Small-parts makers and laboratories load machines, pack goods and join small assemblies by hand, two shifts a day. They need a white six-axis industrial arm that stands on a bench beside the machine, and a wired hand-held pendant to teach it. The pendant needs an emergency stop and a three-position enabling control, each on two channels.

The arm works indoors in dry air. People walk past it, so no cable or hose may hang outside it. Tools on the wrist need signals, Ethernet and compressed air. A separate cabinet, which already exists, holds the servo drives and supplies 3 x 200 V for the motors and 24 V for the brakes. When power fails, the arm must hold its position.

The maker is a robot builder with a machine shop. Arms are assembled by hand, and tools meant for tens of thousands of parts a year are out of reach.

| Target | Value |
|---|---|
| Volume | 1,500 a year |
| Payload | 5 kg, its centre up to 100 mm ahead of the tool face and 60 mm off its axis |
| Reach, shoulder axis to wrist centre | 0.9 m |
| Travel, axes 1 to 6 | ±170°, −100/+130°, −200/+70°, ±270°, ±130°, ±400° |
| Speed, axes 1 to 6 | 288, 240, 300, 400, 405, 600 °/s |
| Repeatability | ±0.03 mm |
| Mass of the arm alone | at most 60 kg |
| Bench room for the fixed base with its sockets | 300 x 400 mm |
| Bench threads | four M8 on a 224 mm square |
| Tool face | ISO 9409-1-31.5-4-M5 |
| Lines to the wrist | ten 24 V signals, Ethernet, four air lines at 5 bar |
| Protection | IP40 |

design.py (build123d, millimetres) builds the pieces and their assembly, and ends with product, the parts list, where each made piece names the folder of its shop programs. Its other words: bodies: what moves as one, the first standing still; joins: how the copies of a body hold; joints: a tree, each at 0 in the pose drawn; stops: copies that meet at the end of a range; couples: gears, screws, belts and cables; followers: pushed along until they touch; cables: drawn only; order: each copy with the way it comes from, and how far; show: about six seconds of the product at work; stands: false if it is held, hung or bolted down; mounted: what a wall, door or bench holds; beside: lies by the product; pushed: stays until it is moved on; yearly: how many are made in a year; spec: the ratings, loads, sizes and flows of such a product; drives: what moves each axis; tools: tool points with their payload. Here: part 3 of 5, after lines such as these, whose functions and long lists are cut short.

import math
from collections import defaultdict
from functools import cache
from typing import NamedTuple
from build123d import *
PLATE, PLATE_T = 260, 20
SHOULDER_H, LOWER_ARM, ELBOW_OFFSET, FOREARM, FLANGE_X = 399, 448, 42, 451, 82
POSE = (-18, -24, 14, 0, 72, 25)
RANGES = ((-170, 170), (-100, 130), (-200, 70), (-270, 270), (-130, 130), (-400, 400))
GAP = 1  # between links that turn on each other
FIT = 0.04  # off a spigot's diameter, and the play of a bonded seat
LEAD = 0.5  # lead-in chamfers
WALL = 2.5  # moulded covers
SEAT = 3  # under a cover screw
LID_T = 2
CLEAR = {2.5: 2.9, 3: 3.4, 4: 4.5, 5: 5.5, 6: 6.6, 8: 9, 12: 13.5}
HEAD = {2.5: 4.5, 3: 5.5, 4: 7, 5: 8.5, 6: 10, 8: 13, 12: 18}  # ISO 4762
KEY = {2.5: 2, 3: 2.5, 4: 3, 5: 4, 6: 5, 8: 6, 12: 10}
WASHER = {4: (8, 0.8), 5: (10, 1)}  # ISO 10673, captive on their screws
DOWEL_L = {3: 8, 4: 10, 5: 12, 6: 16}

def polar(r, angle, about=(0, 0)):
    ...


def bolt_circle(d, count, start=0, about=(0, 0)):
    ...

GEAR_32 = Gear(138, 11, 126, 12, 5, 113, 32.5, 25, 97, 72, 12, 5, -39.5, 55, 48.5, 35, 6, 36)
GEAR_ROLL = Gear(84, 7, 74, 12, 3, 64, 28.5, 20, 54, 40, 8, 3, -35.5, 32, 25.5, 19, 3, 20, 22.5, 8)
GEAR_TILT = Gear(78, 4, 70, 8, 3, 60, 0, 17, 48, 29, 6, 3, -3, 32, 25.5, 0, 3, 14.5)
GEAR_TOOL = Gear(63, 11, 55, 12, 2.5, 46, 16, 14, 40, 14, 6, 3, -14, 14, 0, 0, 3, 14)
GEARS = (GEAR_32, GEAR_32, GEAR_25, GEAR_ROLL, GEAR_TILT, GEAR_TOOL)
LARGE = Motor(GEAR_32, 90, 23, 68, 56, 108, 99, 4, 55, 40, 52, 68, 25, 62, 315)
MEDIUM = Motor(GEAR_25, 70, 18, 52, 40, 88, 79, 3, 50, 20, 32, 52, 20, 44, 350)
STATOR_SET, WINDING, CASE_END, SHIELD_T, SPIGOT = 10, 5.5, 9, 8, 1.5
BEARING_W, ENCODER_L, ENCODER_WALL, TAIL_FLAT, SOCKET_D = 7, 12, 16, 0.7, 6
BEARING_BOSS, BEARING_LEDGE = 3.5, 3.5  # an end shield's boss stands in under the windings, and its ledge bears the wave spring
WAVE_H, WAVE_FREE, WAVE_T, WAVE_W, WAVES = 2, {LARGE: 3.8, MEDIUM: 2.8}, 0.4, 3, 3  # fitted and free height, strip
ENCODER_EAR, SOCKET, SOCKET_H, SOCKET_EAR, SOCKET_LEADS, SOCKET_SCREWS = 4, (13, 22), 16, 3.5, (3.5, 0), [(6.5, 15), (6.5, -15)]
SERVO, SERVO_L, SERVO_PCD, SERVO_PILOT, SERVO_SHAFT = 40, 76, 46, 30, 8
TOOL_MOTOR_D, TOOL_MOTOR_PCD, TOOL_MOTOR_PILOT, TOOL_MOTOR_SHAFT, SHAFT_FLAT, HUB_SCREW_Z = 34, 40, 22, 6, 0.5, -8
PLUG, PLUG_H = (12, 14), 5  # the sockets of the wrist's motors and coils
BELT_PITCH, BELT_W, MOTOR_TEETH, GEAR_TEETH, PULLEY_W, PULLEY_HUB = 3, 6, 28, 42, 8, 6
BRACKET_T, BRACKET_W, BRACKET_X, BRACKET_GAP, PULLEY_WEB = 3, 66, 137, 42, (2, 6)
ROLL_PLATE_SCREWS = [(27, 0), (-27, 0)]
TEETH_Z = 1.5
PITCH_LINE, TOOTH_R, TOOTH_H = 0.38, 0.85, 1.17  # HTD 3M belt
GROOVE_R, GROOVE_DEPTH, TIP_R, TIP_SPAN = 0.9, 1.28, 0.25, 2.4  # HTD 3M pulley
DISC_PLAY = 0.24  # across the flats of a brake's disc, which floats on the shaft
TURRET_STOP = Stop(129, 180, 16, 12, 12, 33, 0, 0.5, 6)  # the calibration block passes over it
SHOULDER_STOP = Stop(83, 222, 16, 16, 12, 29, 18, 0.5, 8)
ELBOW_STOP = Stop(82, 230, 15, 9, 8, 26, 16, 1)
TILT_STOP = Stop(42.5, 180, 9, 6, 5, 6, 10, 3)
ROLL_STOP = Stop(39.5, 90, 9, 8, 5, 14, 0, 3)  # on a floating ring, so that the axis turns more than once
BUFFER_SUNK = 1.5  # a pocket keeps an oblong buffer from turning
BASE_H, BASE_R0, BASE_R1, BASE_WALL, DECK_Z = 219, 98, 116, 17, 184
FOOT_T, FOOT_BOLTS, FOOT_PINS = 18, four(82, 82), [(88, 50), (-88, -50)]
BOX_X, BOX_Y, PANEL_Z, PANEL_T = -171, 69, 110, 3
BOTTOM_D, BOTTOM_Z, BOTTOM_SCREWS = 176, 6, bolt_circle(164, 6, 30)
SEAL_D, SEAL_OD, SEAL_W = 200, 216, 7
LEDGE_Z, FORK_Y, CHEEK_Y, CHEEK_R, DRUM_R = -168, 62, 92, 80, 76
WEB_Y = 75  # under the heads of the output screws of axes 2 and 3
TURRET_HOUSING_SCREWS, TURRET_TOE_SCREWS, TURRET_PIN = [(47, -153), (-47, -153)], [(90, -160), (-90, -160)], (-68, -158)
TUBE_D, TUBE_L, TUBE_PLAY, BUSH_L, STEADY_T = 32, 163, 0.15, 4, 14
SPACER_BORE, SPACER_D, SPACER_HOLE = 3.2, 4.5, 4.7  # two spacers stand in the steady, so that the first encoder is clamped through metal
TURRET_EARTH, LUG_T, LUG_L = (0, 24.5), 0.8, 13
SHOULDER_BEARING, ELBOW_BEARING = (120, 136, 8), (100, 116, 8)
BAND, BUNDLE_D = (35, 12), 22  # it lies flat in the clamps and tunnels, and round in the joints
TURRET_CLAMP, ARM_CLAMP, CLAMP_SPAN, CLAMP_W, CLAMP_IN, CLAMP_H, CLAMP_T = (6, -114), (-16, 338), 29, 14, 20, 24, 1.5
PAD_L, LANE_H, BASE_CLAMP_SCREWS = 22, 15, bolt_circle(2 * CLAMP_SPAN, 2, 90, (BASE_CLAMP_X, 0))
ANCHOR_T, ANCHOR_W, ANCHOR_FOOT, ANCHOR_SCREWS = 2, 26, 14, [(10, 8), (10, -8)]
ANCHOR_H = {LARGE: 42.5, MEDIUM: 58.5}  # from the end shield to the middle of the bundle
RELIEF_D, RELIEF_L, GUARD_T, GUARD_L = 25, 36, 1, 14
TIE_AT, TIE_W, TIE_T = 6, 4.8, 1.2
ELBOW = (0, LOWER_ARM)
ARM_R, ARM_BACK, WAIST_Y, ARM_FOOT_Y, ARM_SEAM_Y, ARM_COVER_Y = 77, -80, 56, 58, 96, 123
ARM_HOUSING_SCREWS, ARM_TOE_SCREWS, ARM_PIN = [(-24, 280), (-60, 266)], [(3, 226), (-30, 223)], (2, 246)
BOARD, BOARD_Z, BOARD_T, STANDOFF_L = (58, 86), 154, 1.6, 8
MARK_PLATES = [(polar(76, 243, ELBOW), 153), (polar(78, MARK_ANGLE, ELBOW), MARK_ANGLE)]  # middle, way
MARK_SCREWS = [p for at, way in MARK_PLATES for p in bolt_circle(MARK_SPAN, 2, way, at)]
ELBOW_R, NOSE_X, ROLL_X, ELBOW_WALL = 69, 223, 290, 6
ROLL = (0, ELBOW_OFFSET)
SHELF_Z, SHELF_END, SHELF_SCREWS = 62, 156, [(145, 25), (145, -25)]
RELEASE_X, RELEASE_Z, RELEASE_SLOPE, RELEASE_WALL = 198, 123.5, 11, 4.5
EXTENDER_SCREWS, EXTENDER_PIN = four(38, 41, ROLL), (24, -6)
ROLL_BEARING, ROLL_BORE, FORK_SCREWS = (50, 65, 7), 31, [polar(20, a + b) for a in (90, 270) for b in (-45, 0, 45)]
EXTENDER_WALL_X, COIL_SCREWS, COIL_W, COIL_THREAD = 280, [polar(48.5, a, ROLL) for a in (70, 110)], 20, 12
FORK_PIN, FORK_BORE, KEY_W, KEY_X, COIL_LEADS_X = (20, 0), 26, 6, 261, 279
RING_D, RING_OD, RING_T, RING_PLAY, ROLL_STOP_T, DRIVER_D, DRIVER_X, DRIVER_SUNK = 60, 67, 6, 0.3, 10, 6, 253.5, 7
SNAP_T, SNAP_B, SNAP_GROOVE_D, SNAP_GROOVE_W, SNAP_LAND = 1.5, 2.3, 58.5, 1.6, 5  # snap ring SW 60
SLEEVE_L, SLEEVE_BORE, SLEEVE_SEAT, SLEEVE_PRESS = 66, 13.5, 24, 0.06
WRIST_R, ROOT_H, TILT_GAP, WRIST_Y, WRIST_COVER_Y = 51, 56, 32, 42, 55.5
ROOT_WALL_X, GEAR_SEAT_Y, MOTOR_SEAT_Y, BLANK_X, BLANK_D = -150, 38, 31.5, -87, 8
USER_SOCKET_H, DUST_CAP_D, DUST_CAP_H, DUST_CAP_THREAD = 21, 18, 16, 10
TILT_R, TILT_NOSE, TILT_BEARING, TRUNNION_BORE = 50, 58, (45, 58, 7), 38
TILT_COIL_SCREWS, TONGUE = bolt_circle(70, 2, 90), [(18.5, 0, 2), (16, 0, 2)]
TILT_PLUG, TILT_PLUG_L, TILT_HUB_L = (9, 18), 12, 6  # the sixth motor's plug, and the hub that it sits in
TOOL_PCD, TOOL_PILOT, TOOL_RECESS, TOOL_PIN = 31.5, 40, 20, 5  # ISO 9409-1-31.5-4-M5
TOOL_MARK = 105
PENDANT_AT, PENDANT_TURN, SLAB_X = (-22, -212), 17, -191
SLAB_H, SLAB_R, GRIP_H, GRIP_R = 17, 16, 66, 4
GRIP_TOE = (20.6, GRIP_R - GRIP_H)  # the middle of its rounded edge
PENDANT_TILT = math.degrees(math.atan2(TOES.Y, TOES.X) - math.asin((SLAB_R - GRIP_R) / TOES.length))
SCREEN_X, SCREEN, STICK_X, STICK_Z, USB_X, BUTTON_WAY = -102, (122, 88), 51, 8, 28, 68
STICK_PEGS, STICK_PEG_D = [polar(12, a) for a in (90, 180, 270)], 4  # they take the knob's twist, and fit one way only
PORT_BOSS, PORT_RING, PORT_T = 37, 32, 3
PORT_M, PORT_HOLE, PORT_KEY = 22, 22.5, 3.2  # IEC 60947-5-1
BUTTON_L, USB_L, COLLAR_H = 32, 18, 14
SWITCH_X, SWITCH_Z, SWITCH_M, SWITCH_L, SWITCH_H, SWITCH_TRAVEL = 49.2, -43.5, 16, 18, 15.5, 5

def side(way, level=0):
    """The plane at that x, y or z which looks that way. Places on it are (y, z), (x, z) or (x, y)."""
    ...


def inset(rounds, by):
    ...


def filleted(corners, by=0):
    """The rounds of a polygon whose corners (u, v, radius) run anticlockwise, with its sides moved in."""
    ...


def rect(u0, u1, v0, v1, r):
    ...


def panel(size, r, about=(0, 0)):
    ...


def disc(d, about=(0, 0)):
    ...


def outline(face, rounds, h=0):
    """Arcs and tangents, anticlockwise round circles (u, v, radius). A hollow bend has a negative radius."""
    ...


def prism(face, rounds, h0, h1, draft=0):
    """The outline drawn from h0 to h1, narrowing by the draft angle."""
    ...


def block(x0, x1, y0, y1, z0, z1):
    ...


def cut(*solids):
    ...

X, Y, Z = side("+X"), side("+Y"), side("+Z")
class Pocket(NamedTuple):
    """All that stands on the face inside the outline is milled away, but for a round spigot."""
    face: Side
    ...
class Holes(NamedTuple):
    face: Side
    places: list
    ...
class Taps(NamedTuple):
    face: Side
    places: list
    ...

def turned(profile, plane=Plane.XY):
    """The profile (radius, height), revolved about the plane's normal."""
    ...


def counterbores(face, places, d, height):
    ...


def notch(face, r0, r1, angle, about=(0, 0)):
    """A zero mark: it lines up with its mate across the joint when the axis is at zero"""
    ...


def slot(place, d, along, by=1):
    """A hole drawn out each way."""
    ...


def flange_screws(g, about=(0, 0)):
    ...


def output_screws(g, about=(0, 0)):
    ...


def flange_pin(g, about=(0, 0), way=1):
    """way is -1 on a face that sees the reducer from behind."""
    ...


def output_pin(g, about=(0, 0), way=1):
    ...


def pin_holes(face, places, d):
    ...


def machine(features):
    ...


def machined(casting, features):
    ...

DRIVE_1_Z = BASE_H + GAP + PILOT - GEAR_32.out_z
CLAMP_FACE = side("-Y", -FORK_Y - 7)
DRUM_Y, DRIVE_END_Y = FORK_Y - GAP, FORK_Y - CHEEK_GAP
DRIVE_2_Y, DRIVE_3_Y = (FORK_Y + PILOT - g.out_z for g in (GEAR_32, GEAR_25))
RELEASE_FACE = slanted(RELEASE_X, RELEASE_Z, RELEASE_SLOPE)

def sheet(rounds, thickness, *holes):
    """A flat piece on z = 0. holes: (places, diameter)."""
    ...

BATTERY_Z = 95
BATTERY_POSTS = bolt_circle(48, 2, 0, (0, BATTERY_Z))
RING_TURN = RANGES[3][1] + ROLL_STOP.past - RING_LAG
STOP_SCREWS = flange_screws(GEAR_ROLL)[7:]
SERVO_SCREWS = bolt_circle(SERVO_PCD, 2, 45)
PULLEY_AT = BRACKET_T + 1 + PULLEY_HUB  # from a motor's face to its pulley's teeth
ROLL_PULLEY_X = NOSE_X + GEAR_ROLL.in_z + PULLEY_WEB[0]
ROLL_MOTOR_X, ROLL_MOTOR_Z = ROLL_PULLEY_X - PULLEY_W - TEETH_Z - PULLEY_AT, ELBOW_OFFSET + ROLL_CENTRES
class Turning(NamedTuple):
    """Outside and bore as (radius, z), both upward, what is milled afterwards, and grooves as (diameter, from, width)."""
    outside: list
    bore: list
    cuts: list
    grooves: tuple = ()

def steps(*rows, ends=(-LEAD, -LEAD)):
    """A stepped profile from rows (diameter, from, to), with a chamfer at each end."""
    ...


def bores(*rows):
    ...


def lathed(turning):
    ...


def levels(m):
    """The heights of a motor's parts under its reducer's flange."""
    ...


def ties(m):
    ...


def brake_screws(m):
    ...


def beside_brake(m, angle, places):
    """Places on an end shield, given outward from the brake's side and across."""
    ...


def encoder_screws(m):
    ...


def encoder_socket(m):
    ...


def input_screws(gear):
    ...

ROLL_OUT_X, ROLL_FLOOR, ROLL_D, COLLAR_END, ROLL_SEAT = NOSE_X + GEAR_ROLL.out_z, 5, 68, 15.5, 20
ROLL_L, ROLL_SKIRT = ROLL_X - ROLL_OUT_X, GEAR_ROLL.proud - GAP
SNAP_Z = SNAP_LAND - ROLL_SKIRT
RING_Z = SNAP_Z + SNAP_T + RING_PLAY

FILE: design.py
RING_END = RING_Z + RING_T + RING_PLAY
ROLL_SHAFT = Turning(  # the stop ring runs between its collar and a snap ring, and its slim neck leaves room for the coil
    steps((RING_D, -ROLL_SKIRT, RING_END), (ROLL_D, RING_END, COLLAR_END), (ROLL_BEARING[0] - FIT / 2, COLLAR_END, ROLL_L), ends=(-0.3, -LEAD)),
    bores((GEAR_ROLL.out_d, -ROLL_SKIRT, 0), (SLEEVE_SEAT, 0, ROLL_FLOOR), (ROLL_BORE, ROLL_FLOOR, ROLL_L)),
    [Holes(side("-Z"), output_screws(GEAR_ROLL), CLEAR[3], ROLL_SEAT + 1), pin_holes(side("-Z"), output_pin(GEAR_ROLL), GEAR_ROLL.pin),
     *counterbores(side("+Z", ROLL_SEAT), output_screws(GEAR_ROLL), 6, ROLL_L - ROLL_SEAT),
     Taps(side("+Z", ROLL_L), FORK_SCREWS, 4, 11), pin_holes(side("+Z", ROLL_L), [FORK_PIN], 4),
     Pocket(side("-X", 1 - ROLL_BORE / 2), [(0, z, KEY_W / 2) for z in (KEY_X - ROLL_OUT_X + KEY_W / 2, ROLL_L + 1)], (ROLL_BEARING[0] - ROLL_BORE) / 2 + 1),  # the coil's hub is keyed in this slot
     Holes(side("-Y", -ROLL_D / 2), [(0, DRIVER_X - ROLL_OUT_X)], DRIVER_D, DRIVER_SUNK + 1, reamed=True)],
    ((SNAP_GROOVE_D, SNAP_Z, SNAP_GROOVE_W),))
HOSE_SLEEVE = Turning(  # it turns with the wrist, and keeps the hoses off the fast input
    steps((GEAR_ROLL.bore - 2, -SLEEVE_L, 0), (SLEEVE_SEAT + SLEEVE_PRESS, 0, ROLL_FLOOR), (SLEEVE_SEAT + 4, ROLL_FLOOR, ROLL_FLOOR + 3), ends=(-0.3, -0.3)),
    steps((SLEEVE_BORE, -SLEEVE_L, ROLL_FLOOR + 3), ends=(1, 3)), [])


def tube_steady_turning():
    """It sits on the first encoder. The guide tube's lower end runs in it, and the harness leaves by its flared mouth."""
    z = levels(LARGE)
    top, floor, tube_end = z.brake - ENCODER_EAR, z.end - 0.5, SHOULDER_H + LEDGE_Z + BUSH_L - TUBE_L - DRIVE_1_Z - GAP
    back, low = top - STEADY_T, tube_end - 6
    cup = [((LARGE.tail + ENCODER_WALL + FIT) / 2, level) for level in (floor, top)]
    bore = steps((TUBE_D - 2, low, tube_end), (TUBE_D + 2 * TUBE_PLAY, tube_end, floor), ends=(3, 1)) + cup
    window = Pocket(side("-Z", z.end), panel((14, 8), 2, encoder_socket(LARGE)), z.end - back)
    slots = [Pocket(side("+Z", floor), [(way * r, 0, SPACER_HOLE / 2) for r in (cup[0][0], LARGE.brake_pcd / 2)], top - floor) for way in (1, -1)]  # the spacers' holes open into the cup
    return Turning(steps((TUBE_D + 8, low, back), (LARGE.brake_pcd + 8, back, top)), bore, [Holes(side("-Z", back), encoder_screws(LARGE), SPACER_HOLE, STEADY_T + 1), window, *slots])


def make_tube_steady():
    return lathed(tube_steady_turning())


def make_hose_sleeve():
    return lathed(HOSE_SLEEVE)


TOOL_OUT_X = TILT_NOSE + GEAR_TOOL.out_z
TOOL_L, TOOL_FLOOR = FLANGE_X - TOOL_OUT_X, 3
TOOL_SCREWS = bolt_circle(TOOL_PCD, 4, 45)
TOOL_FLANGE = Turning(
    steps((46, -2, 3), (TOOL_PILOT, 3, TOOL_L), ends=(-0.3, -0.3)), bores((GEAR_TOOL.out_d, -2, 0), (6.3, 0, TOOL_FLOOR), (TOOL_RECESS, TOOL_FLOOR, TOOL_L)),
    [Taps(side("+Z", TOOL_L), TOOL_SCREWS, 5, 11.7), Holes(side("+Z", TOOL_L), [(0, TOOL_PCD / 2)], TOOL_PIN, 7, reamed=True),
     Holes(side("+Z", TOOL_FLOOR), output_screws(GEAR_TOOL), CLEAR[3], 4), pin_holes(side("-Z"), output_pin(GEAR_TOOL), GEAR_TOOL.pin), notch(side("-Z", -2), 22.5, 24.5, TOOL_MARK)])


def make_roll_shaft():
    return lathed(ROLL_SHAFT)


def make_tool_flange():
    return lathed(TOOL_FLANGE)


def pitch_r(teeth):
    return teeth * BELT_PITCH / 2 / math.pi


def tip_d(teeth):
    return round(2 * (pitch_r(teeth) - PITCH_LINE), 2)


def pulley_groove(teeth):
    """HTD 3M: a round root, flared flanks, and a radius on each tip."""
    tip = tip_d(teeth) / 2
    mouth = [(tip - TIP_R - TIP_SPAN ** 2 / 8 / tip, TIP_SPAN / 2, -TIP_R), (tip + 0.6, 1.5, 0.5)]
    return [(tip - GROOVE_DEPTH + GROOVE_R, 0, GROOVE_R), *((u, -v, r) for u, v, r in mouth), *mouth[::-1]]


SET_SCREW_Z, HUB_D = -1 - PULLEY_HUB / 2, 18
MOTOR_PULLEY = Turning(
    steps((HUB_D, -1 - PULLEY_HUB, -1), (29, -1, TEETH_Z), (tip_d(MOTOR_TEETH), TEETH_Z, PULLEY_W), ends=(-0.3, -0.3)), bores((SERVO_SHAFT, -1 - PULLEY_HUB, PULLEY_W)),
    [Taps(side("+X", HUB_D / 2), [(0, SET_SCREW_Z)], 3, 6.5)])
GEAR_PULLEY = Turning(  # it goes on either way round, so that its flange and the motor pulley's guide opposite edges of the belt
    steps((43, -1, TEETH_Z), (tip_d(GEAR_TEETH), TEETH_Z, PULLEY_W), ends=(-0.3, -0.3)), bores((GEAR_ROLL.in_d, -1, PULLEY_WEB[0]), (GEAR_ROLL.bore, *PULLEY_WEB), (GEAR_TILT.in_d, PULLEY_WEB[1], PULLEY_W)),
    [Holes(side("+Z", PULLEY_WEB[1]), input_screws(GEAR_ROLL), CLEAR[3], 5)])


def make_pulley(turning, teeth):
    with BuildPart() as pulley:
        add(lathed(turning))
        with BuildSketch(Plane.XY.offset(TEETH_Z)):
            with PolarLocations(0, teeth):
                add(Face(outline(Z, pulley_groove(teeth))))
        extrude(amount=PULLEY_W, mode=Mode.SUBTRACT)
    return pulley.part


def tube(bore, od, z0, z1):
    return turned([(bore / 2, z0), (od / 2, z0), (od / 2, z1), (bore / 2, z1)])


def make_ring(bore, od, z0, z1):
    with BuildPart() as ring:
        add(tube(bore, od, z0, z1))
    return ring.part


def make_guide_tube():
    return make_ring(TUBE_D - 2, TUBE_D, -TUBE_L, 0)


# ---- Bought parts
def pins(places, d, z0, z1):
    return [prism(Z, disc(d, p), z0, z1) for p in places]


def hexagon(flats, z0, z1):
    return Solid.extrude(Face(Wire.make_polygon([(*p, z0) for p in bolt_circle(flats / math.cos(math.pi / 6), 6)])), (0, 0, z1 - z0))


@cache
def make_screw(m, length):
    r = HEAD[m] / 2
    with BuildPart() as screw:
        add(turned([(0, -length), (0.4 * m, -length), (m / 2, 0.1 * m - length), (m / 2, 0), (r, 0), (r, 0.9 * m), (r - 0.1 * m, m), (0, m)]))
        cut(hexagon(KEY[m], 0.45 * m, m))
    return screw.part


def make_washer_screw(m, length):
    d, t = WASHER[m]
    with BuildPart() as screw:
        add([make_screw(m, length), tube(0, d, -t, 0)])
    return screw.part


@cache
def make_button_screw(m, length):
    r, top = 0.95 * m, 0.55 * m
    with BuildPart() as screw:
        add(turned([(0, -length), (m / 2, -length), (m / 2, 0), (r, 0), (r, 0.15 * top), (0.8 * r, 0.62 * top), (0.45 * r, top), (0, top)]))
        cut(hexagon(KEY[m] - 0.5, 0.3 * top, top))
    return screw.part


def make_pendant_screw():
    with BuildPart() as screw:
        add(turned([(0, -9.5), (0.6, -9.5), (1.45, -8), (1.45, 0), (2.8, 0), (2.8, 1.2), (1.8, 2.2), (0, 2.2)]))
    return screw.part


def gear_split(g):
    return max(2, g.in_z + 8)


def make_gear_housing(g, motor=None):
    with BuildPart() as housing:
        add(tube(g.in_d + 0.9, g.body - FIT, -g.depth, g.out_z - g.proud))
        add(tube(g.in_d + 0.9, g.od, 0, g.flange))
        cut(tube(0, g.out_d + 0.2, gear_split(g), g.out_z), *pins(flange_screws(g), CLEAR[g.m], 0, g.flange), *pins(flange_pin(g), g.pin, 0, DOWEL_L[g.pin] / 2))
        if motor:
            add(tube(motor.hub + 10, motor.od - 4 - FIT, -g.depth - 2, -g.depth))
            cut(*pins(ties(motor), motor.tie_m, -g.depth, 8 - g.depth))
        if g is GEAR_TOOL:
            cut(*pins(bolt_circle(TOOL_MOTOR_PCD, 4, 45), 2.5, -g.depth, 7 - g.depth), tube(0, TOOL_MOTOR_PILOT, -g.depth, 2 - g.depth))
            machine([notch(Z.up(g.flange), g.body / 2 + 1, g.od / 2, TOOL_MARK)])
    return housing.part


def make_gear_output(g):
    with BuildPart() as output:
        add(tube(g.bore and g.bore + 7, g.out_d - FIT, gear_split(g) + 0.1, g.out_z))
        cut(*pins(output_screws(g), g.out_m, g.out_z - 2.4 * g.out_m, g.out_z), *pins(output_pin(g), g.pin, g.out_z - DOWEL_L[g.pin] / 2, g.out_z))
    return output.part


def make_wave_generator(g):
    with BuildPart() as shaft:
        add(tube(g.bore, g.in_d - FIT, g.in_z, gear_split(g) - 0.1))
        add(tube(g.bore, g.in_d + 0.7, gear_split(g) - 4, gear_split(g) - 0.1))
        if g.bore:
            add(tube(g.bore, g.bore + 6, 0, g.out_z - 1))
        if g.in_pcd:
            cut(*pins(input_screws(g), 3, g.in_z, g.in_z + 5.5))
        else:
            cut(tube(0, TOOL_MOTOR_SHAFT, g.in_z, 0), prism(X, disc(3, (0, HUB_SCREW_Z)), 0, g.in_d))
    return shaft.part


def make_stator(m):
    z = levels(m)
    with BuildPart() as stack:
        add(tube(m.gap_d, m.od, z.stack_end, z.stack_top))
        cut(*pins(bolt_circle(m.gap_d + 9, 18), 5, z.stack_end, z.stack_top))
    return stack.part


def make_windings(m):
    z = levels(m)
    with BuildPart() as windings:
        add(pins(bolt_circle(m.gap_d + 9, 18), 4.8, z.stack_end, z.stack_top))
        add([tube(m.gap_d + 1, m.od - 6, low, low + WINDING) for low in (z.stack_top, z.stack_end - WINDING)])
    return windings.part


def make_rotor(m):
    return make_ring(m.hub, m.gap_d - 1.2, levels(m).stack_end, levels(m).stack_top)


def make_brake(m):
    z = levels(m)
    with BuildPart() as brake:
        add(tube(m.tail + 2, m.brake, z.brake, z.shield))
        cut(tube(0, m.brake - 16, z.shield - 8, z.shield - 3), *pins(brake_screws(m), CLEAR[3], z.brake, z.shield), *pins(encoder_screws(m), 3, z.brake, z.brake + 8))
        add(tube(m.tail + 2, m.bearing - 2 * BEARING_LEDGE - FIT, z.shield, z.shield + SPIGOT))  # it is centred in the end shield
        cut(tube(0, m.tail + 8, z.brake, z.brake + 2))  # and centres the encoder
    return brake.part


def make_tail_ring(m, od, z0, z1, play=FIT):
    """A brake's disc or an encoder's ring. The two flats of the shaft's tail drive it."""
    half = m.tail / 2 - TAIL_FLAT + play / 2
    with BuildPart() as ring:
        add(tube(0, od, z0, z1))
        cut(tube(0, m.tail + FIT, z0, z1) & block(-half, half, -50, 50, z0, z1))
    return ring.part


def make_brake_disc(m):
    return make_tail_ring(m, m.brake - 18, levels(m).shield - 7.9, levels(m).shield - 3.1, DISC_PLAY)


def make_encoder_ring(m):
    return make_tail_ring(m, m.tail + 8, levels(m).end + 2, levels(m).brake - 2)


def make_encoder(m):
    z, ears = levels(m), encoder_screws(m)
    with BuildPart() as case:
        add([tube(0, m.tail + ENCODER_WALL, z.end, z.brake), tube(0, m.tail + 8 - FIT, z.brake, z.brake + SPIGOT)])
        add(prism(Z, [(*p, 3.8) for p in ears], z.brake - ENCODER_EAR, z.brake))
        add(prism(Z, panel((9, 5), 1, encoder_socket(m)), z.end - 3, z.end))  # its keyed socket
        cut(tube(0, m.tail + 2, z.end - 3, z.shield), tube(0, m.tail + 9, z.end + 1.5, z.brake - 1.5), *pins(ears, CLEAR[3], z.brake - ENCODER_EAR, z.brake))
    return case.part


def make_motor_socket():
    body = panel(SOCKET, 1.5, (SOCKET[0] / 2, 0))
    with BuildPart() as socket:
        add([prism(Z, body, -SOCKET_H, 0), prism(Z, [(*p, 4) for p in SOCKET_SCREWS], -SOCKET_EAR, 0)])
        add(pins([SOCKET_LEADS], SOCKET_D - 0.1, 0, SHIELD_T + CASE_END - WINDING))  # sleeve of the windings' leads
        add(block(SOCKET[0], SOCKET[0] + 1.2, -2.5, 2.5, 4 - SOCKET_H, 7 - SOCKET_H))  # the plug latches here
        cut(*pins(SOCKET_SCREWS, CLEAR[3], -SOCKET_EAR, 0))
    return socket.part


def make_inner_ring(d, od, w):
    land = d + 0.35 * (od - d)
    with BuildPart() as ring:
        add(tube(d, land, 0, w))
        cut(tube(land - 1.6, od, w / 2 - 1.55, w / 2 + 1.55))
    return ring.part


def make_outer_ring(d, od, w):
    land = d + 0.35 * (od - d)
    with BuildPart() as ring:
        add(tube(od + d - land, od, 0, w))
        add([tube(land + 0.1, od - 1, 0.3, w - 0.3), tube(land - 1.5, od - 1, w / 2 - 1.5, w / 2 + 1.5)])  # seals and balls
    return ring.part


def make_wave_spring(m):
    rise = (WAVE_H - WAVE_T) / 2
    rims = [Edge.make_spline([Vector(*polar(r, a), rise + (rise + 0.1) * math.cos(math.radians(WAVES * a))) for a in range(0, 360, 10)], periodic=True) for r in (m.bearing / 2 - 0.2, m.bearing / 2 - 0.2 - WAVE_W)]
    with BuildPart() as spring:
        add(Solid.extrude(Face.make_surface_from_curves(*rims), (0, 0, WAVE_T)))
    return spring.part


def make_snap_ring():
    with BuildPart() as ring:
        add(tube(SNAP_GROOVE_D, SNAP_GROOVE_D + 2 * SNAP_B, 0, SNAP_T))
        cut(block(0, RING_D, -2, 2, 0, SNAP_T))
    return ring.part


def make_turret_seal():
    r, rim = SEAL_D / 2, SEAL_OD / 2 + 0.25
    with BuildPart() as seal:
        add(turned([(rim - 2, 0), (rim, 0), (rim, SEAL_W), (r + 2, SEAL_W), (r - 0.4, 2), (r + 1, 1), (r + 3, SEAL_W - 2), (rim - 2, SEAL_W - 2)]))
    return seal.part


SERVO_PARTS = {"stator": (-42, 0), "brake": (-62, -42), "encoder": (-SERVO_L, -62)}


def make_servo_part(part, square=True):
    """A length of a small servomotor's case: stator, brake or encoder."""
    z0, z1 = SERVO_PARTS[part]
    with BuildPart() as case:
        add(prism(Z, panel((SERVO, SERVO), 3) if square else disc(TOOL_MOTOR_D), z0, z1))
        if part == "stator" and square:
            add(tube(0, SERVO_PILOT, 0, 2.5))
            cut(*pins(SERVO_SCREWS, 4, -8, 0))
        elif part == "stator":
            add([tube(0, GEAR_TOOL.body - 1, -3, 0), tube(0, TOOL_MOTOR_PILOT - FIT / 2, 0, SPIGOT)])
            cut(*pins(bolt_circle(TOOL_MOTOR_PCD, 4, 45), CLEAR[2.5], -3, 0))
        elif part == "encoder":
            add(prism(Z, panel(PLUG, 1), z0 - PLUG_H, z0) if square else prism(side("-X"), panel((10, 12), 1, (0, z0 + 7)), 12, TOOL_MOTOR_D / 2 + PLUG_H))  # sockets
        cut(tube(0, SERVO_SHAFT + 0.1, 4 - SERVO_L, 3), tube(0, 21, z0 + 4, z1 - 6))
    return case.part


def make_servo_rotor(shaft, length):
    with BuildPart() as rotor:
        add([tube(0, SERVO_SHAFT, 4.2 - SERVO_L, 0), tube(0, shaft - FIT / 2, 0, length)])
        add([tube(0, 20, z0 + 4.1, z1 - 6.1) for z0, z1 in SERVO_PARTS.values()])
        cut(block(shaft / 2 - SHAFT_FLAT, 5, -5, 5, 4, length))
    return rotor.part


def make_belt(centres):
    rounds = [(0, 0, tip_d(GEAR_TEETH) / 2), (centres, 0, tip_d(MOTOR_TEETH) / 2)]
    cords = outline(Z, inset(rounds, -PITCH_LINE))
    count, first = round(cords.length / BELT_PITCH), cords.param_at_point((-rounds[0][2] - PITCH_LINE, 0, 0))
    teeth = [cords @ t + (cords % t).rotate(Axis.Z, 90) * (PITCH_LINE + TOOTH_H - TOOTH_R) for t in ((first + k / count) % 1 for k in range(count))]
    with BuildPart() as belt:
        add(prism(Z, inset(rounds, -1.2), 0, BELT_W))
        cut(prism(Z, rounds, 0, BELT_W))
        add(pins([(p.X, p.Y) for p in teeth], 2 * TOOTH_R, 0, BELT_W))
    return belt.part


ROLL_COIL, TILT_COIL, RIBBONS_T = (53, 85, COIL_W), (24, 58, 8), 0.8  # hub, inside of the case, width
ROLL_WINDING, TILT_WINDING = (2, 180, 6.75), (1.2, 0, 3.5)  # edge, start on the hub, turns
COIL_EARS = [(y, z - ELBOW_OFFSET) for y, z in COIL_SCREWS]


def make_roll_coil_case():
    with BuildPart() as case:
        add(prism(Z, [(0, 0, 44), (17, 43, 9), (-17, 43, 9)], 0, COIL_W))
        add(prism(Z, rect(-18, 11, 44.5, 52, 1), -PLUG_H, 0))  # sockets
        cut(tube(0, ROLL_COIL[0] + 0.4, 0, COIL_W), tube(0, ROLL_COIL[1], 1, COIL_W - 1), *pins(COIL_EARS, 3, COIL_W - COIL_THREAD, COIL_W))
    return case.part


def make_roll_coil_hub():
    """Its arm takes the ribbons through the roll shaft's slot to a half ring round the hoses, where the wrist's leads are moulded on."""
    low, top = (x - EXTENDER_WALL_X + COIL_W for x in (KEY_X + 0.5, COIL_LEADS_X))
    with BuildPart() as hub:
        add([tube(ROLL_BEARING[0] + 0.2, ROLL_COIL[0], 0, COIL_W), *(tube(ROLL_BEARING[0] + 1, ROLL_COIL[0] + 3, z, z + 0.6) for z in (1.2, COIL_W - 1.8))])
        add(prism(X, rect(0.1 - KEY_W / 2, KEY_W / 2 - 0.1, low, top, 2.5), -ROLL_BEARING[0] / 2 - 1, 2 - ROLL_BORE / 2))
        add(tube(12, ROLL_BORE - 1, low, top) & block(-ROLL_BORE, 2, -ROLL_BORE, ROLL_BORE, low, top))
    return hub.part


def make_tilt_coil_case():
    hub, room, w = TILT_COIL
    with BuildPart() as case:
        add([tube(0, room + 4, 0, w), prism(Z, [(*p, 4) for p in TILT_COIL_SCREWS], 0, SEAT)])
        add(prism(Z, rect(-room / 2 - 2 - PLUG_H, -room / 2, -7, 7, 1), 1, w - 1))  # sockets
        cut(tube(0, hub + 0.4, 0, 2), tube(0, room, 1, w - 1), *pins(TILT_COIL_SCREWS, CLEAR[3], 0, SEAT))
    return case.part


def make_tilt_coil_hub():
    """It plugs into the trunnion, whose slot takes its tongue. Its socket is sunk into its end, which leaves room for the plug and its leads."""
    with BuildPart() as hub:
        add([tube(0, TILT_COIL[0], -3, TILT_COIL[2] - 1.2), tube(0, TRUNNION_BORE - 0.1, -TILT_HUB_L, -0.2), prism(Z, inset(TONGUE, 0.05), -TILT_HUB_L, -2)])
        cut(*plug_body())
    return hub.part


def plug_body():
    return [prism(Z, panel(TILT_PLUG, 1), -TILT_PLUG_L, 0), *pins([(TILT_PLUG[0] / 2, 4)], 2, -TILT_PLUG_L, 0)]  # with its key


def make_flange_motor_plug():
    with BuildPart() as plug:
        add(plug_body())
        add(pins(bolt_circle(TILT_PLUG[1] - 1.8, 2, 90), 2, -TILT_PLUG_L, -1))  # two ribs stand 0.1 proud, and grip in the socket
    return plug.part


def make_coil(hub, room, w, edge, start, turns):
    """The ribbons wind and unwind like a clock spring, and never bend back. They are drawn as one"""
    quarters, inner, outer = round(4 * turns), hub / 2 + 0.5, room / 2 - 0.5
    with BuildPart() as coil:
        with BuildSketch(Plane.XY.offset(edge)):
            with BuildLine():
                flanks = [[polar(inner + by + (outer - inner) * k / quarters / 2, start + 45 * k) for k in range(2 * quarters + 1)] for by in (RIBBONS_T / 2, -RIBBONS_T / 2)]
                for flank in flanks:
                    for k in range(quarters):
                        ThreePointArc(*flank[2 * k:2 * k + 3])
                for end in (0, -1):
                    Line(flanks[0][end], flanks[1][end])
            make_face()
        extrude(amount=w - 2 * edge, dir=(0, 0, 1))
    return coil.part


def make_socket(m, out, inside=14):
    """A keyed round socket, threaded for a nut behind its panel."""
    with BuildPart() as socket:
        add([tube(0, m, -8, out), tube(0, m + 5, 0, 3), tube(0, m - 2, -inside, -8)])
        cut(tube(0, m - 3, out - 8, out) - block(-0.8, 0.8, m / 2 - 3, m, 0, out))
    return socket.part


def make_socket_cap():
    with BuildPart() as cap:
        add(tube(0, DUST_CAP_D, -DUST_CAP_THREAD, DUST_CAP_H - DUST_CAP_THREAD))
        fillet(cap.faces().sort_by(Axis.Z)[-1].edges(), 1.5)
        cut(tube(0, 12, -DUST_CAP_THREAD, 0))
    return cap.part


def make_brake_release_button():
    with BuildPart() as button:
        add([tube(0, 12, -8, 0), tube(0, 17, 0, 1.5), tube(0, 10, -13, -8), tube(0, 11, 1.5, 2.5)])
    return button.part


def make_lock_nut():
    with BuildPart() as nut:
        add([hexagon(7, 0, 3.2), turned([(0, 3.2), (3.3, 3.2), (2.8, 5), (0, 5)])])
        Hole(2)
    return nut.part


def make_earth_lug():
    return sheet([(0, 0, 4.5), (0, -LUG_L, 2.5)], LUG_T, ([(0, 0)], 4.3))


def make_clamp_pad():
    """It is wrapped round the harness, and stands out beyond both edges of the saddle."""
    with BuildPart() as pad:
        add(prism(Y, panel((2 * CLAMP_IN - CLAMP_T, CLAMP_H), CLAMP_T, (0, CLAMP_H / 2)), -PAD_L / 2, PAD_L / 2))
        cut(prism(Y, panel(BAND, 1, (0, LANE_H)), -PAD_L, PAD_L))
    return pad.part


RELIEF_X = -ANCHOR_T - GUARD_T - RELIEF_D / 2


def make_bend_relief():
    """A slit sleeve with bell mouths."""
    bore, r, end = BUNDLE_D / 2, RELIEF_D / 2, RELIEF_L / 2
    mouth = [(bore, end - 6), (bore + 0.3, end - 2.5), (bore + 1.2, end), (r + 0.7, end), (r, end - 4)]
    with BuildPart() as sleeve:
        add(turned([*mouth, *((u, -v) for u, v in mouth[::-1])], Y.plane(RELIEF_X, 0)))
    return sleeve.part


def guard_outline():
    return rect(-ANCHOR_T - GUARD_T, GUARD_T, -GUARD_L / 2, GUARD_L / 2, 0.8)


def make_edge_guard():
    with BuildPart() as cap:
        add(prism(Y, guard_outline(), -ANCHOR_W / 2 - GUARD_T, ANCHOR_W / 2 + GUARD_T))
        cut(block(-ANCHOR_T, 0, -ANCHOR_W / 2, ANCHOR_W / 2, -GUARD_L, GUARD_L / 2 - GUARD_T))
    return cap.part


def make_cable_tie():
    top, _, _, bottom = guard_outline()
    loop = [top, (RELIEF_X, 0, RELIEF_D / 2), bottom]
    with BuildPart() as tie:
        add([prism(Y, rounds, -TIE_W / 2, TIE_W / 2) for rounds in (inset(loop, -TIE_T), panel((4, 6), 1, (GUARD_T + 2.5, -2)))])
        cut(prism(Y, loop, -TIE_W, TIE_W))
    return tie.part


def make_tube_bush():
    r = TUBE_D / 2
    with BuildPart() as bush:
        add(turned([(r + FIT, -BUSH_L), (r + 2, -BUSH_L), (r + 2, 2), (r + 0.5, 2), (r - 0.6, 1.3), (r - 1, 0), (r + FIT, 0)]))
    return bush.part


def make_panel_nut(m):
    with BuildPart() as nut:
        add(hexagon(m + 2 + m // 10, -3, 0))
        Hole(m / 2)
    return nut.part


def make_air_fitting():
    with BuildPart() as fitting:
        add([hexagon(7, 0, 4), tube(0, 7, 4, 13), tube(0, 5, -7, 0), tube(0, 3.5, -13, -7)])
        cut(tube(0, 2, -13, 13), tube(0, 4, 5, 13))
    return fitting.part


def make_battery():
    ears = [(y, z - BATTERY_Z) for y, z in BATTERY_POSTS]
    with BuildPart() as pack:
        add([prism(Z, panel((38, 18), 3), 0, 17), prism(Z, [(*p, 5) for p in ears], 0, BOARD_T)])
        cut(*pins(ears, CLEAR[3], 0, BOARD_T))
    return pack.part


def make_buffer(stop):
    """Its bore is stretched over the pin."""
    with BuildPart() as buffer:
        add(prism(Z, slot((0, 0), stop.d, stop.angle + 90, stop.drawn), -BUFFER_SUNK, stop.high) if stop.drawn else tube(0, stop.d, 0, stop.high))
        Hole(stop.pin / 2 - 0.1)
        fillet(buffer.faces().sort_by(Axis.Z)[-1].outer_wire().edges(), stop.d / 18)
    return buffer.part


def make_tapped_dowel(d, length):
    return machined((tube(0, d, 0, length), []), [Taps(Z.up(length), [(0, 0)], 5, d)])


def make_display():
    with BuildPart() as display:
        add(prism(Z, inset(panel(SCREEN, 2, (SCREEN_X, 0)), -3), 3, SLAB_H - WALL))
        add(prism(Z, inset(panel(SCREEN, 2, (SCREEN_X, 0)), 0.3), SLAB_H - WALL, 16))
    return display.part


def make_keypad():
    keys = [(u, way * v) for u, v in ((-16, 7.5), (-16, 22.5), (-18, 38), (-5.5, 41), (-3, 27), (7, 38)) for way in (1, -1)]
    horn = [(-4, 14, 16), (19, 38, 5), (4, 49, 20), (-26, 49, 10)]
    with BuildPart() as keypad:
        add(prism(Z, filleted([*horn, *((u, -v, r) for u, v, r in horn[::-1])]), 0, 0.8))
        add(pins(keys, 12, 0.8, 1.4))
    return keypad.part


def make_joystick():
    with BuildPart() as stick:
        boot = [(15.5 - 2.5 * k - by, 4 * k + h) for k in range(3) for by, h in ((0.5, 0), (0, 2), (1, 3.4))]  # three folds
        add(turned([(0, -22), (5, -22), (5, -8), (6, -8), (6, 0), *boot, (8, 12), (8, 15), (13, 18), (14, 30), (12, 34), (0, 34)]))
        cut(*(tube(d, d + 2, 33.4, 34) for d in range(2, 19, 4)), *pins(bolt_circle(31, 8), 6, 19, 34))  # rings and flutes
        add(pins(STICK_PEGS, STICK_PEG_D, -WALL, 0))
    return stick.part


def keyed_neck(length):
    return [tube(0, PORT_M, -8, 0), tube(0, PORT_M - 2, -length, -8), *pins([(0, -PORT_HOLE / 2)], PORT_KEY - 0.2, 0.4 - PORT_T, 0)]


def make_usb_socket():
    with BuildPart() as socket:
        add([*keyed_neck(USB_L), turned([(0, 0), (18, 0), (17.5, 1.6), (15.5, 1.6), (14, 0.8), (11, 0.8), (10.5, 1.4), (0, 1.4)])])
        cut(block(-6.3, 6.3, -2.6, 2.6, -8, 2) - block(-5.5, 5.5, 0.2, 2, -8, 0.5))  # type A
    return socket.part


def make_emergency_stop():
    with BuildPart() as switch:
        add([*keyed_neck(BUTTON_L), turned([(0, 0), (18, 0), (17.5, COLLAR_H - 1.5), (16, COLLAR_H), (0, COLLAR_H)])])
    return switch.part


def make_emergency_stop_head():
    with BuildPart() as head:
        add(turned([(0, COLLAR_H), (15, COLLAR_H), (14.5, COLLAR_H + 6), (12.5, COLLAR_H + 7.5), (0, COLLAR_H + 8)]))
        cut(*pins(bolt_circle(31, 14), 3.5, COLLAR_H + 2, COLLAR_H + 8))  # flutes
    return head.part


def make_enabling_switch():
    with BuildPart() as switch:
        add([tube(0, SWITCH_M, -8, 0), tube(0, SWITCH_M - 2, -SWITCH_L, -8), tube(0, SWITCH_M + 4, 0, SWITCH_H - SWITCH_TRAVEL - 1)])
        cut(tube(0, 12.2, 1, 3 + SWITCH_TRAVEL), tube(0, 10.2, 1, SWITCH_H))
    return switch.part


def make_enabling_plunger():
    with BuildPart() as plunger:
        add([tube(0, 12, 1 + SWITCH_TRAVEL, 3 + SWITCH_TRAVEL), tube(0, 10, 3 + SWITCH_TRAVEL, SWITCH_H)])
    return plunger.part


BASE = Pos(0, 0, PLATE_T)
TURRET = BASE * Pos(0, 0, SHOULDER_H) * Rot(0, 0, POSE[0])
ARM = TURRET * Rot(0, POSE[1], 0)
UPPER = ARM * Pos(0, 0, LOWER_ARM) * Rot(0, POSE[2], 0)
WRIST = UPPER * Pos(FOREARM, 0, ELBOW_OFFSET) * Rot(POSE[3], 0, 0)
TILT = WRIST * Rot(0, POSE[4], 0)
TOOL = TILT * Rot(POSE[5], 0, 0)
PENDANT = Pos(*PENDANT_AT, GRIP_R - Vector(*GRIP_TOE).rotate(Axis.Z, PENDANT_TILT).Y) * Rot(0, 0, PENDANT_TURN) * Rot(0, -PENDANT_TILT, 0)

# ---- Copies, in the order of assembly
# The drives' screws are class 12.9, in zinc flake or black oxide and never electroplated. Screws in metal get thread locker; those of the PC-ABS covers have a dry polyamide patch instead.
# One ring of each bearing is bonded with retaining compound; the other slides.
PLACES, BODIES, JOINS, ORDER, JOINTS, COUPLES, MOTORS = defaultdict(list), defaultdict(list, base=[]), [], [], [], [], {}
LINKS = {"base": BASE, "turret": TURRET, "lower arm": ARM, "elbow": UPPER, "wrist": WRIST, "tilt": TILT, "flange": TOOL}
OUTPUT_WAYS = (1, -1, -1, 1, -1, 1)  # the way that each output turns in its housing as its axis turns forward


def on(frame, face, place=(0, 0)):
    return frame * face.plane(*place[:2]).location


def point(frame, *xyz):
    return [round(v, 3) for v in (frame * Pos(*xyz)).position]


def toward(frame, *xyz):
    return [round(v, 6) for v in (frame * Pos(*xyz)).position - frame.position]


def one(piece, place, body):
    PLACES[piece].append(place)
    BODIES[body].append(f"{piece}-{len(PLACES[piece])}")
    return BODIES[body][-1]

def put(order, names, frame, way=(0, 0, 1), travel=60):
    order.append({"put": names, "from": toward(frame, *way), "travel": travel})
    return names


def fit(order, piece, place, body, way=(0, 0, 1), travel=60, join=None):
    name = put(order, [one(piece, place, body)], place, way, travel)[0]
    if join:
        JOINS.append([name, *join])
    return name


def several(order, piece, frame, face, places, body, travel=25, join=None):
    names = put(order, [one(piece, on(frame, face, p), body) for p in places], frame, face.out, travel)
    JOINS.extend([name, *join] for name in names if join)
    return names


def screws(order, frame, face, places, m, length, body, kind="Screw"):
    several(order, f"{kind} M{m}x{length}", frame, face, places, body, length + 4)


def group(name):
    ORDER.append({"group": name, "steps": []})
    return ORDER[-1]["steps"]


def hinge(name, parent, body, frame, **more):
    JOINTS.append({"name": name, "type": "hinge", "on": parent, "moves": body, "at": point(frame, 0, 0, 0), "axis": toward(frame, 0, 0, 1), **more})


def bearing(order, name, place, outer_body, inner_body, way=(0, 0, 1)):
    return put(order, [one(f"{name} outer ring", place, outer_body), one(f"{name} inner ring", place, inner_body)], place, way, 60)


def dowel(order, d, frame, face, place, body, owner, length=0, sunk=0, kind="Dowel"):
    length = length or DOWEL_L[d]
    return several(order, f"{kind} {d}x{length}", frame, face.up(-(sunk or length / 2)), [place], body, length + 15, (owner, "press"))[0]


def buffer(order, piece, stop, frame, face, body, owner, kind="Dowel", about=(0, 0)):
    pin = dowel(order, stop.pin, frame, face, stop.place(about), body, owner, stop.sunk + stop.high, stop.sunk, kind)
    several(order, piece, frame, face, [stop.place(about)], body, join=(pin, "press"))


def washer_screws(frame, face, g, body, about=(0, 0)):
    screws(ORDER, frame, face.up(WASHER[g.out_m][1]), output_screws(g, about), g.out_m, 20, body, "Washer screw")


def output_of(axis, place):
    """A reducer's output is turned to the link that it is screwed to."""
    return place * Rot(0, 0, OUTPUT_WAYS[axis - 1] * POSE[axis - 1])


def output_dowel(order, axis, place, body, owner):
    """It is pressed into the driven piece on the bench, so that no press force passes the reducer's bearing."""
    g = GEARS[axis - 1]
    dowel(order, g.pin, output_of(axis, place), side("-Z", g.out_z), *output_pin(g), body, owner)


def reducer(order, axis, place, fixed, moved, ratio):
    """The unit with its flange's dowel."""
    g, output = GEARS[axis - 1], output_of(axis, place)
    parts = [one(f"Reducer {axis} {part}", at, body) for part, at, body in (("housing", place, fixed), ("output", output, moved), ("wave generator", place * Rot(0, 0, 90 * (axis == 4)), f"input {axis}"))]
    hinge(f"input {axis}", fixed, f"input {axis}", place)
    COUPLES.append({"follows": f"input {axis}", "drive": f"axis {axis}", "ratio": -ratio * OUTPUT_WAYS[axis - 1], "between": [parts[2], parts[1]], "unit": True})
    put(order, parts[:2] if axis == 6 else parts, place)
    dowel(order, g.pin, place, Z.up(g.flange) if axis == 5 else side("-Z"), *flange_pin(g), fixed, parts[0])
    return parts


def on_shield(place, m, angle):
    return place * Pos(*beside_brake(m, angle, [(0, 0)])[0], levels(m).shield) * Rot(0, 0, angle)


def main_drive(axis, m, name, place, fixed, moved, ratio):
    """Axes 1 to 3: the motor is built onto its reducer on the bench, and both go in as one."""
    bench, z, g, rotor, below = group(f"drive {axis}"), levels(m), m.gear, f"input {axis}", (0, 0, -1)
    reducer(bench, axis, place, fixed, moved, ratio)
    shaft = fit(bench, f"{name} rotor shaft", place, rotor, below)
    screws(bench, place, side("-Z", z.stack_end), input_screws(g), 3, round(g.in_z - z.stack_end + 4), rotor)
    magnets = fit(bench, f"{name} rotor", place, rotor, below, 90, (shaft, "glue"))
    housing = fit(bench, f"{name} motor housing", place, fixed, below, 100)
    stator, _ = put(bench, [one(f"{name} stator", place, fixed), one(f"{name} windings", place, fixed)], place, below, 100)
    _, inner = bearing(bench, f"{name} rotor bearing", place * Pos(0, 0, z.bearing - BEARING_W), fixed, rotor, below)
    fit(bench, f"{name} wave spring", place * Pos(0, 0, z.bearing - BEARING_W - WAVE_H), fixed, below)
    fit(bench, f"{name} end shield", place, fixed, below)
    screws(bench, place, side("-Z", z.shield), ties(m), m.tie_m, m.tie_l, fixed)
    fit(bench, "Motor socket", on_shield(place, m, m.way - 180), fixed, below)
    screws(bench, on_shield(place, m, m.way - 180), side("-Z", -SOCKET_EAR), SOCKET_SCREWS, 3, 8, fixed)
    put(bench, [one(f"{name} brake", place, fixed), one(f"{name} brake disc", place, rotor)], place, below)
    screws(bench, place, side("-Z", z.brake), brake_screws(m), 3, m.brake_l + 5, fixed)
    _, ring = put(bench, [one(f"{name} encoder", place, fixed), one(f"{name} encoder ring", place, rotor)], place, below)
    if axis == 1:
        fit(bench, "Tube steady", place, fixed, below)
        several(bench, "Steady spacer", place, side("-Z", z.brake - ENCODER_EAR), encoder_screws(m), fixed)
    screws(bench, place, side("-Z", z.brake - ENCODER_EAR - STEADY_T * (axis == 1)), encoder_screws(m), 3, 25 if axis == 1 else 10, fixed)
    JOINS.extend([[stator, housing, "glue"], [inner, shaft, "glue"], [ring, shaft, "glue"]])
    MOTORS[axis] = [stator, magnets]


def bolt_drive(order, axis, g, place, body):
    put(order, [f"@drive {axis}"], place, travel=150)
    screws(order, place, side("+Z", g.flange), flange_screws(g), g.m, 20, body)


def servo(order, axis, name, place, fixed, rotor):
    parts = put(order, [*(one(f"{name} {part}", place, fixed) for part in SERVO_PARTS), one(f"{name} rotor", place, rotor)], place, (0, 0, -1))
    MOTORS[axis] = [parts[0], parts[-1]]


def belt_motor(bench, axis, place, body, driven, belt):
    servo(bench, axis, "Wrist motor", place, body, f"motor {axis}")
    screws(bench, place, side("+Z", BRACKET_T), SERVO_SCREWS, 4, 8, body)
    pulley = fit(bench, "Motor pulley", place * Pos(0, 0, PULLEY_AT), f"motor {axis}")
    several(bench, "Set screw M3x5", place, side("+X", SERVO_SHAFT / 2 - SHAFT_FLAT + 5), [(0, PULLEY_AT + SET_SCREW_Z)], f"motor {axis}")
    hinge(f"motor {axis}", body, f"motor {axis}", place)
    COUPLES.append({"follows": f"motor {axis}", "drive": f"input {axis}", "between": [pulley, driven], "belt": belt})


def gear_pulley(order, axis, place, web):
    pulley = fit(order, "Reducer pulley", place, f"input {axis}", web.out, 20)
    screws(order, place, web, input_screws(GEAR_ROLL), 3, 8, f"input {axis}")
    return pulley


def socket(order, piece, m, frame, face, place, thickness, body):
    fit(order, piece, on(frame, face, place), body)
    fit(order, f"Panel nut M{m}", on(frame, face.up(-thickness), place), body, (0, 0, -1), 35)


def air_fittings(order, frame, face, places, thickness, body):
    several(order, "Air fitting", frame, face, places, body)
    put(order, [one("Panel nut M5", on(frame, face.up(-thickness), p), body) for p in places], frame, -face.out, 20)


def clamp(order, place, body, owner):
    fit(order, "Clamp pad", place, body, join=(owner, "glue"))
    fit(order, "Cable clamp", place, body)


def lid(piece, frame, face, places, body, length=8):
    fit(ORDER, piece, on(frame, face), body, travel=20)
    screws(ORDER, frame, face.up(LID_T), places, 3, length, body, "Button screw")


def cover(piece, frame, face, places, body):
    fit(ORDER, piece, frame, body, face.out)
    screws(ORDER, frame, face.up(SEAT), places, 3, 8, body)


def over_block_boss(clear, step=-1):
    ORDER[step] = {"put": ORDER[step]["put"], "path": [toward(TURRET, *leg) for leg in ((0, -clear, 0), (0, 0, 22), (0, -70, 0))]}


NEAR, FAR, AHEAD = (0, -1, 0), (0, 1, 0), (1, 0, 0)
UNIT_1, UNIT_2, UNIT_3 = on(BASE, side("+Z", DRIVE_1_Z)), on(ARM, side("+Y", DRIVE_2_Y)), on(UPPER, side("+Y", DRIVE_3_Y))
UNIT_4, UNIT_5, UNIT_6 = on(UPPER, side("+X", NOSE_X), ROLL), on(WRIST, side("-Y", GEAR_SEAT_Y + GEAR_TILT.flange)), on(TILT, side("+X", TILT_NOSE))
for k, (frame, face) in enumerate(((UNIT_1, Z), (ARM, Y), (UPPER, Y), (UNIT_4, Z), (TILT, Y), (UNIT_6, Z))):
    hinge(f"axis {k + 1}", *list(LINKS)[k:k + 2], on(frame, face), range=[end - POSE[k] for end in RANGES[k]])

# Base and axis 1
fit(ORDER, "Mounting plate", Location(), "base")
several(ORDER, "Dowel 6x16", BASE, Z.up(-8), FOOT_PINS, "base", join=("Mounting plate-1", "press"))
bench = group("closed base")
fit(bench, "Base", BASE, "base")
fit(bench, "Bottom cover", BASE * Pos(0, 0, BOTTOM_Z - PANEL_T), "base", (0, 0, -1))
screws(bench, BASE, side("-Z", BOTTOM_Z - PANEL_T), BOTTOM_SCREWS, 4, 10, "base", "Button screw")
put(ORDER, ["@closed base"], BASE)
for x, y in FOOT_BOLTS:  # from the side, under the cone's overhang
    ORDER.append({"put": [one("Black screw M12x35", BASE * Pos(x, y, FOOT_T), "base")], "path": [[0, 0, 38], [0, y, 0]]})
buffer(ORDER, "Turret buffer", TURRET_STOP, BASE, Z.up(BASE_H), "base", "Base-1", "Hardened dowel")
main_drive(1, LARGE, "Large", UNIT_1, "base", "turret", 100)
bolt_drive(ORDER, 1, GEAR_32, UNIT_1, "base")
fit(ORDER, "Turret seal", BASE * Pos(0, 0, BASE_H - SEAL_W - 1), "base", join=("Base-1", "press"))
bench = group("turret")
fit(bench, "Turret", TURRET, "turret")
for axis, unit in ((1, UNIT_1), (2, UNIT_2)):
    output_dowel(bench, axis, unit, "turret", "Turret-1")
put(ORDER, ["@turret"], TURRET)
washer_screws(TURRET, side("+Z", LEDGE_Z), GEAR_32, "turret")
bench, place = group("guide tube"), TURRET * Pos(0, 0, LEDGE_Z + BUSH_L)
guide = fit(bench, "Guide tube", place, "turret")
fit(bench, "Tube bush", place, "turret", join=(guide, "glue"))
put(ORDER, ["@guide tube"], TURRET, travel=220)
JOINS.append([guide, "Turret-1", "glue"])
fit(ORDER, "Earth lug", on(TURRET, Z.up(LEDGE_Z), TURRET_EARTH) * Rot(0, 0, -90), "turret")  # all earth seats are left bare
screws(ORDER, TURRET, Z.up(LEDGE_Z + LUG_T), [TURRET_EARTH], 4, 8, "turret")
fit(ORDER, "Saddle cap", TURRET, "turret", travel=30, join=("Turret-1", "snap"))

# Axes 2 and 3: the drum is offered to the drive cheek, and the cable cheek closes the fork
for axis, m, size, unit, link, piece, fork, owner, housing, ratio, joint in (
        (2, LARGE, "Large", UNIT_2, "lower arm", "Lower arm", "turret", "Turret-1", "Turret cable housing", 120, "Shoulder"),
        (3, MEDIUM, "Medium", UNIT_3, "elbow", "Elbow housing", "lower arm", "Lower arm-1", "Arm cable housing", 100, "Elbow")):
    frame, shoulder = LINKS[fork], axis == 2
    centre, clamp_at = ((0, 0), TURRET_CLAMP) if shoulder else (ELBOW, ARM_CLAMP)
    if shoulder:
        buffer(ORDER, "Shoulder buffer", SHOULDER_STOP, frame, side("-Y", FORK_Y), fork, owner, "Hardened dowel")
    else:
        buffer(ORDER, "Stop buffer", ELBOW_STOP, frame, side("-Y", FORK_Y), fork, owner, "Tapped dowel", ELBOW)
        screws(ORDER, frame, side("-Y", FORK_Y - ELBOW_STOP.high), [ELBOW_STOP.place(ELBOW)], 5, 6, fork, "Button screw")
        put(ORDER, [one("Zero mark", on(frame, side("-Y", FORK_Y + LID_T), at) * Rot(0, 0, way), fork) for at, way in MARK_PLATES], frame, NEAR)
        screws(ORDER, frame, side("-Y", FORK_Y), MARK_SCREWS, 3, 8, fork, "Button screw")
    main_drive(axis, m, size, unit, link, fork, ratio)
    bench = group(link)
    drum_copy = fit(bench, piece, LINKS[link], link)
    if shoulder:
        output_dowel(bench, 3, UNIT_3, link, drum_copy)
    bolt_drive(bench, axis, m.gear, unit, link)
    foot = on_shield(unit, m, m.way) * Rot(0, 180, 0)
    tongue = foot * Pos(0, 0, ANCHOR_H[m])
    anchor = fit(bench, "Harness anchor" if shoulder else "Elbow anchor", foot, link)
    screws(bench, unit, side("-Z", levels(m).shield - ANCHOR_T), beside_brake(m, m.way, ANCHOR_SCREWS), 3, 6, link, "Button screw")
    guard = fit(bench, "Edge guard", tongue, link, join=(anchor, "press"))
    outer, _ = bearing(bench, f"{joint} bearing", on(LINKS[link], side("-Y", SHOULDER_BEARING[2] - DRUM_Y)), link, fork)
    put(ORDER, [f"@{link}"], frame, NEAR, 200)
    washer_screws(frame, side("+Y", WEB_Y), m.gear, fork, centre)
    dowel(ORDER, 5, frame, side("-Y", -FORK_Y if shoulder else -ARM_FOOT_Y), TURRET_PIN if shoulder else ARM_PIN, fork, owner, sunk=7)
    JOINS.append([outer, drum_copy, "glue"])
    cheek = fit(ORDER, housing, frame, fork, NEAR)
    if shoulder:
        over_block_boss(10.5)
        screws(ORDER, frame, CLAMP_FACE, TURRET_HOUSING_SCREWS, 6, 16, fork)
        screws(ORDER, frame, side("-Y", -FORK_Y - 4), TURRET_TOE_SCREWS, 4, 12, fork)
    else:
        screws(ORDER, frame, CLAMP_FACE, ARM_HOUSING_SCREWS, 5, 20, fork)
        screws(ORDER, frame, side("-Y", -ARM_FOOT_Y - 4), ARM_TOE_SCREWS, 5, 12, fork)
    clamp(ORDER, on(frame, CLAMP_FACE, clamp_at), fork, cheek)
    plain, earthed = bolt_circle(2 * CLAMP_SPAN, 2, 0, clamp_at)
    fit(ORDER, "Earth lug", on(frame, CLAMP_FACE.up(CLAMP_T), earthed), fork)
    for at, lug in ((plain, 0), (earthed, LUG_T)):
        screws(ORDER, frame, CLAMP_FACE.up(CLAMP_T + lug), [at], 4, 8, fork)
    relief = fit(ORDER, "Bend relief", tongue, link)
    for way in (1, -1):
        tie = one("Cable tie", tongue * Pos(0, way * TIE_AT, 0), link)
        ORDER.append({"put": [tie], "in_place": "tied"})
        JOINS += [[tie, guard, "tie"], [tie, relief, "tie"]]

# Axis 4
fit(ORDER, "Brake release button", on(UPPER, RELEASE_FACE), "elbow")
ORDER.append({"put": [one("Panel nut M12", on(UPPER, RELEASE_FACE.up(-RELEASE_WALL)), "elbow")], "path": [toward(UPPER, *leg) for leg in (RELEASE_FACE.out * -14, (-70, 0, 0), (0, 0, 60))]})
bench, ROLL_MOTOR = group("roll motor"), on(UPPER, side("+X", ROLL_MOTOR_X), (0, ROLL_MOTOR_Z))
fit(bench, "Roll motor plate", ROLL_MOTOR, "elbow")
belt_motor(bench, 4, ROLL_MOTOR, "elbow", "Reducer pulley-1", "Roll belt-1")
fit(bench, "Roll motor bracket", UPPER, "elbow", AHEAD)
screws(bench, ROLL_MOTOR, side("-Z"), ROLL_PLATE_SCREWS, 4, 8, "elbow")  # the motor stays low in its slots until the belt is on both pulleys
ORDER.append({"put": ["@roll motor"], "path": [toward(UPPER, 0, 0, 1), toward(UPPER, -30, 0, 0), toward(UPPER, 0, 0, 90)]})
screws(ORDER, UPPER, side("+Z", SHELF_Z + BRACKET_T), SHELF_SCREWS, 4, 12, "elbow")
ROLL_PULLEY = on(UPPER, side("-X", ROLL_PULLEY_X), ROLL) * Rot(0, 0, -90)
ORDER.append({"put": [one("Roll belt", ROLL_PULLEY * Pos(0, 0, TEETH_Z + 0.25), "elbow")], "path": [toward(UPPER, 6.5, 0, 0), toward(UPPER, 0, 0, -160)]})
bench = group("roll reducer")
reducer(bench, 4, UNIT_4, "elbow", "wrist", 50)
gear_pulley(bench, 4, ROLL_PULLEY, side("+Z", PULLEY_WEB[1]))
put(ORDER, ["@roll reducer"], UPPER, AHEAD)
screws(ORDER, UNIT_4, Z.up(GEAR_ROLL.flange), [p for p in flange_screws(GEAR_ROLL) if p not in STOP_SCREWS], 3, 16, "elbow")
fit(ORDER, "Roll stop", UNIT_4 * Pos(0, 0, GEAR_ROLL.flange), "elbow")
screws(ORDER, UNIT_4, Z.up(GEAR_ROLL.flange + ROLL_STOP_T), STOP_SCREWS, 3, 25, "elbow")
bench, SHAFT = group("stop ring"), on(UPPER, side("+X", ROLL_OUT_X), ROLL)
place = SHAFT * Pos(0, 0, RING_Z)
pin = dowel(bench, ROLL_STOP.pin, place, Z.up(RING_T), ROLL_STOP.place(), "stop ring", fit(bench, "Stop ring", place, "stop ring"), ROLL_STOP.sunk + ROLL_STOP.high, ROLL_STOP.sunk, "Hardened dowel")
for face in (Z.up(RING_T), side("-Z")):
    several(bench, "Ring buffer", place, face, [ROLL_STOP.place()], "stop ring", join=(pin, "press"))
hinge("stop ring", "elbow", "stop ring", place, range=[-round(RING_TURN, 1), round(RING_TURN, 1)])
bench = group("roll shaft")
shaft = fit(bench, "Roll shaft", SHAFT, "wrist")
DRIVER = dowel(bench, DRIVER_D, SHAFT, side("-Y", -ROLL_D / 2), (0, DRIVER_X - ROLL_OUT_X), "wrist", shaft, sunk=DRIVER_SUNK)
dowel(bench, 4, SHAFT, Z.up(ROLL_L), FORK_PIN, "wrist", shaft)
output_dowel(bench, 4, UNIT_4, "wrist", shaft)
fit(bench, "Hose sleeve", SHAFT, "wrist", travel=120, join=(shaft, "press"))
put(bench, ["@stop ring"], SHAFT, (0, 0, -1), 90)
fit(bench, "Snap ring", SHAFT * Pos(0, 0, SNAP_Z), "wrist", (0, 0, -1), 90, (shaft, "snap"))
put(ORDER, ["@roll shaft"], SHAFT, travel=90)
several(ORDER, "Screw M3x25", SHAFT, Z.up(ROLL_SEAT), output_screws(GEAR_ROLL), "wrist", 60)
bench, place = group("extender"), on(UPPER, side("+X", EXTENDER_WALL_X - COIL_W), ROLL)
fit(bench, "Extender", UPPER, "elbow")
put(bench, [one("Roll coil case", place, "elbow"), one("Roll coil", place, "elbow"), one("Roll coil hub", place, "wrist")], place, (0, 0, -1))
screws(bench, UPPER, side("+X", ROLL_X - 4), COIL_SCREWS, 3, 16, "elbow")
dowel(ORDER, 5, UPPER, side("+X", NOSE_X), EXTENDER_PIN, "elbow", "Elbow housing-1", sunk=7)
put(ORDER, ["@extender"], UPPER, AHEAD, 90)
outer, _ = bearing(ORDER, "Roll bearing", on(UPPER, side("+X", ROLL_X - ROLL_BEARING[2]), ROLL), "elbow", "wrist")
screws(ORDER, UPPER, side("+X", ROLL_X - 6), EXTENDER_SCREWS, 5, 70, "elbow")
JOINS.append([outer, "Extender-1", "glue"])

# Axes 5 and 6
fit(ORDER, "Wrist fork", WRIST, "wrist", AHEAD)
several(ORDER, "Screw M4x20", WRIST, side("+X", ROOT_WALL_X), FORK_SCREWS, "wrist", 220)
several(ORDER, "Blanking plug", WRIST, side("+X", BLANK_X), FORK_SCREWS, "wrist", join=("Wrist fork-1", "press"))
buffer(ORDER, "Wrist buffer", TILT_STOP, WRIST, side("-Y", TILT_GAP), "wrist", "Wrist fork-1")
reducer(group("tilt reducer"), 5, UNIT_5, "wrist", "tilt", 50)
put(ORDER, ["@tilt reducer"], WRIST, FAR)
screws(ORDER, UNIT_5, side("-Z"), flange_screws(GEAR_TILT), 3, 10, "wrist")
bench = group("tilt housing")
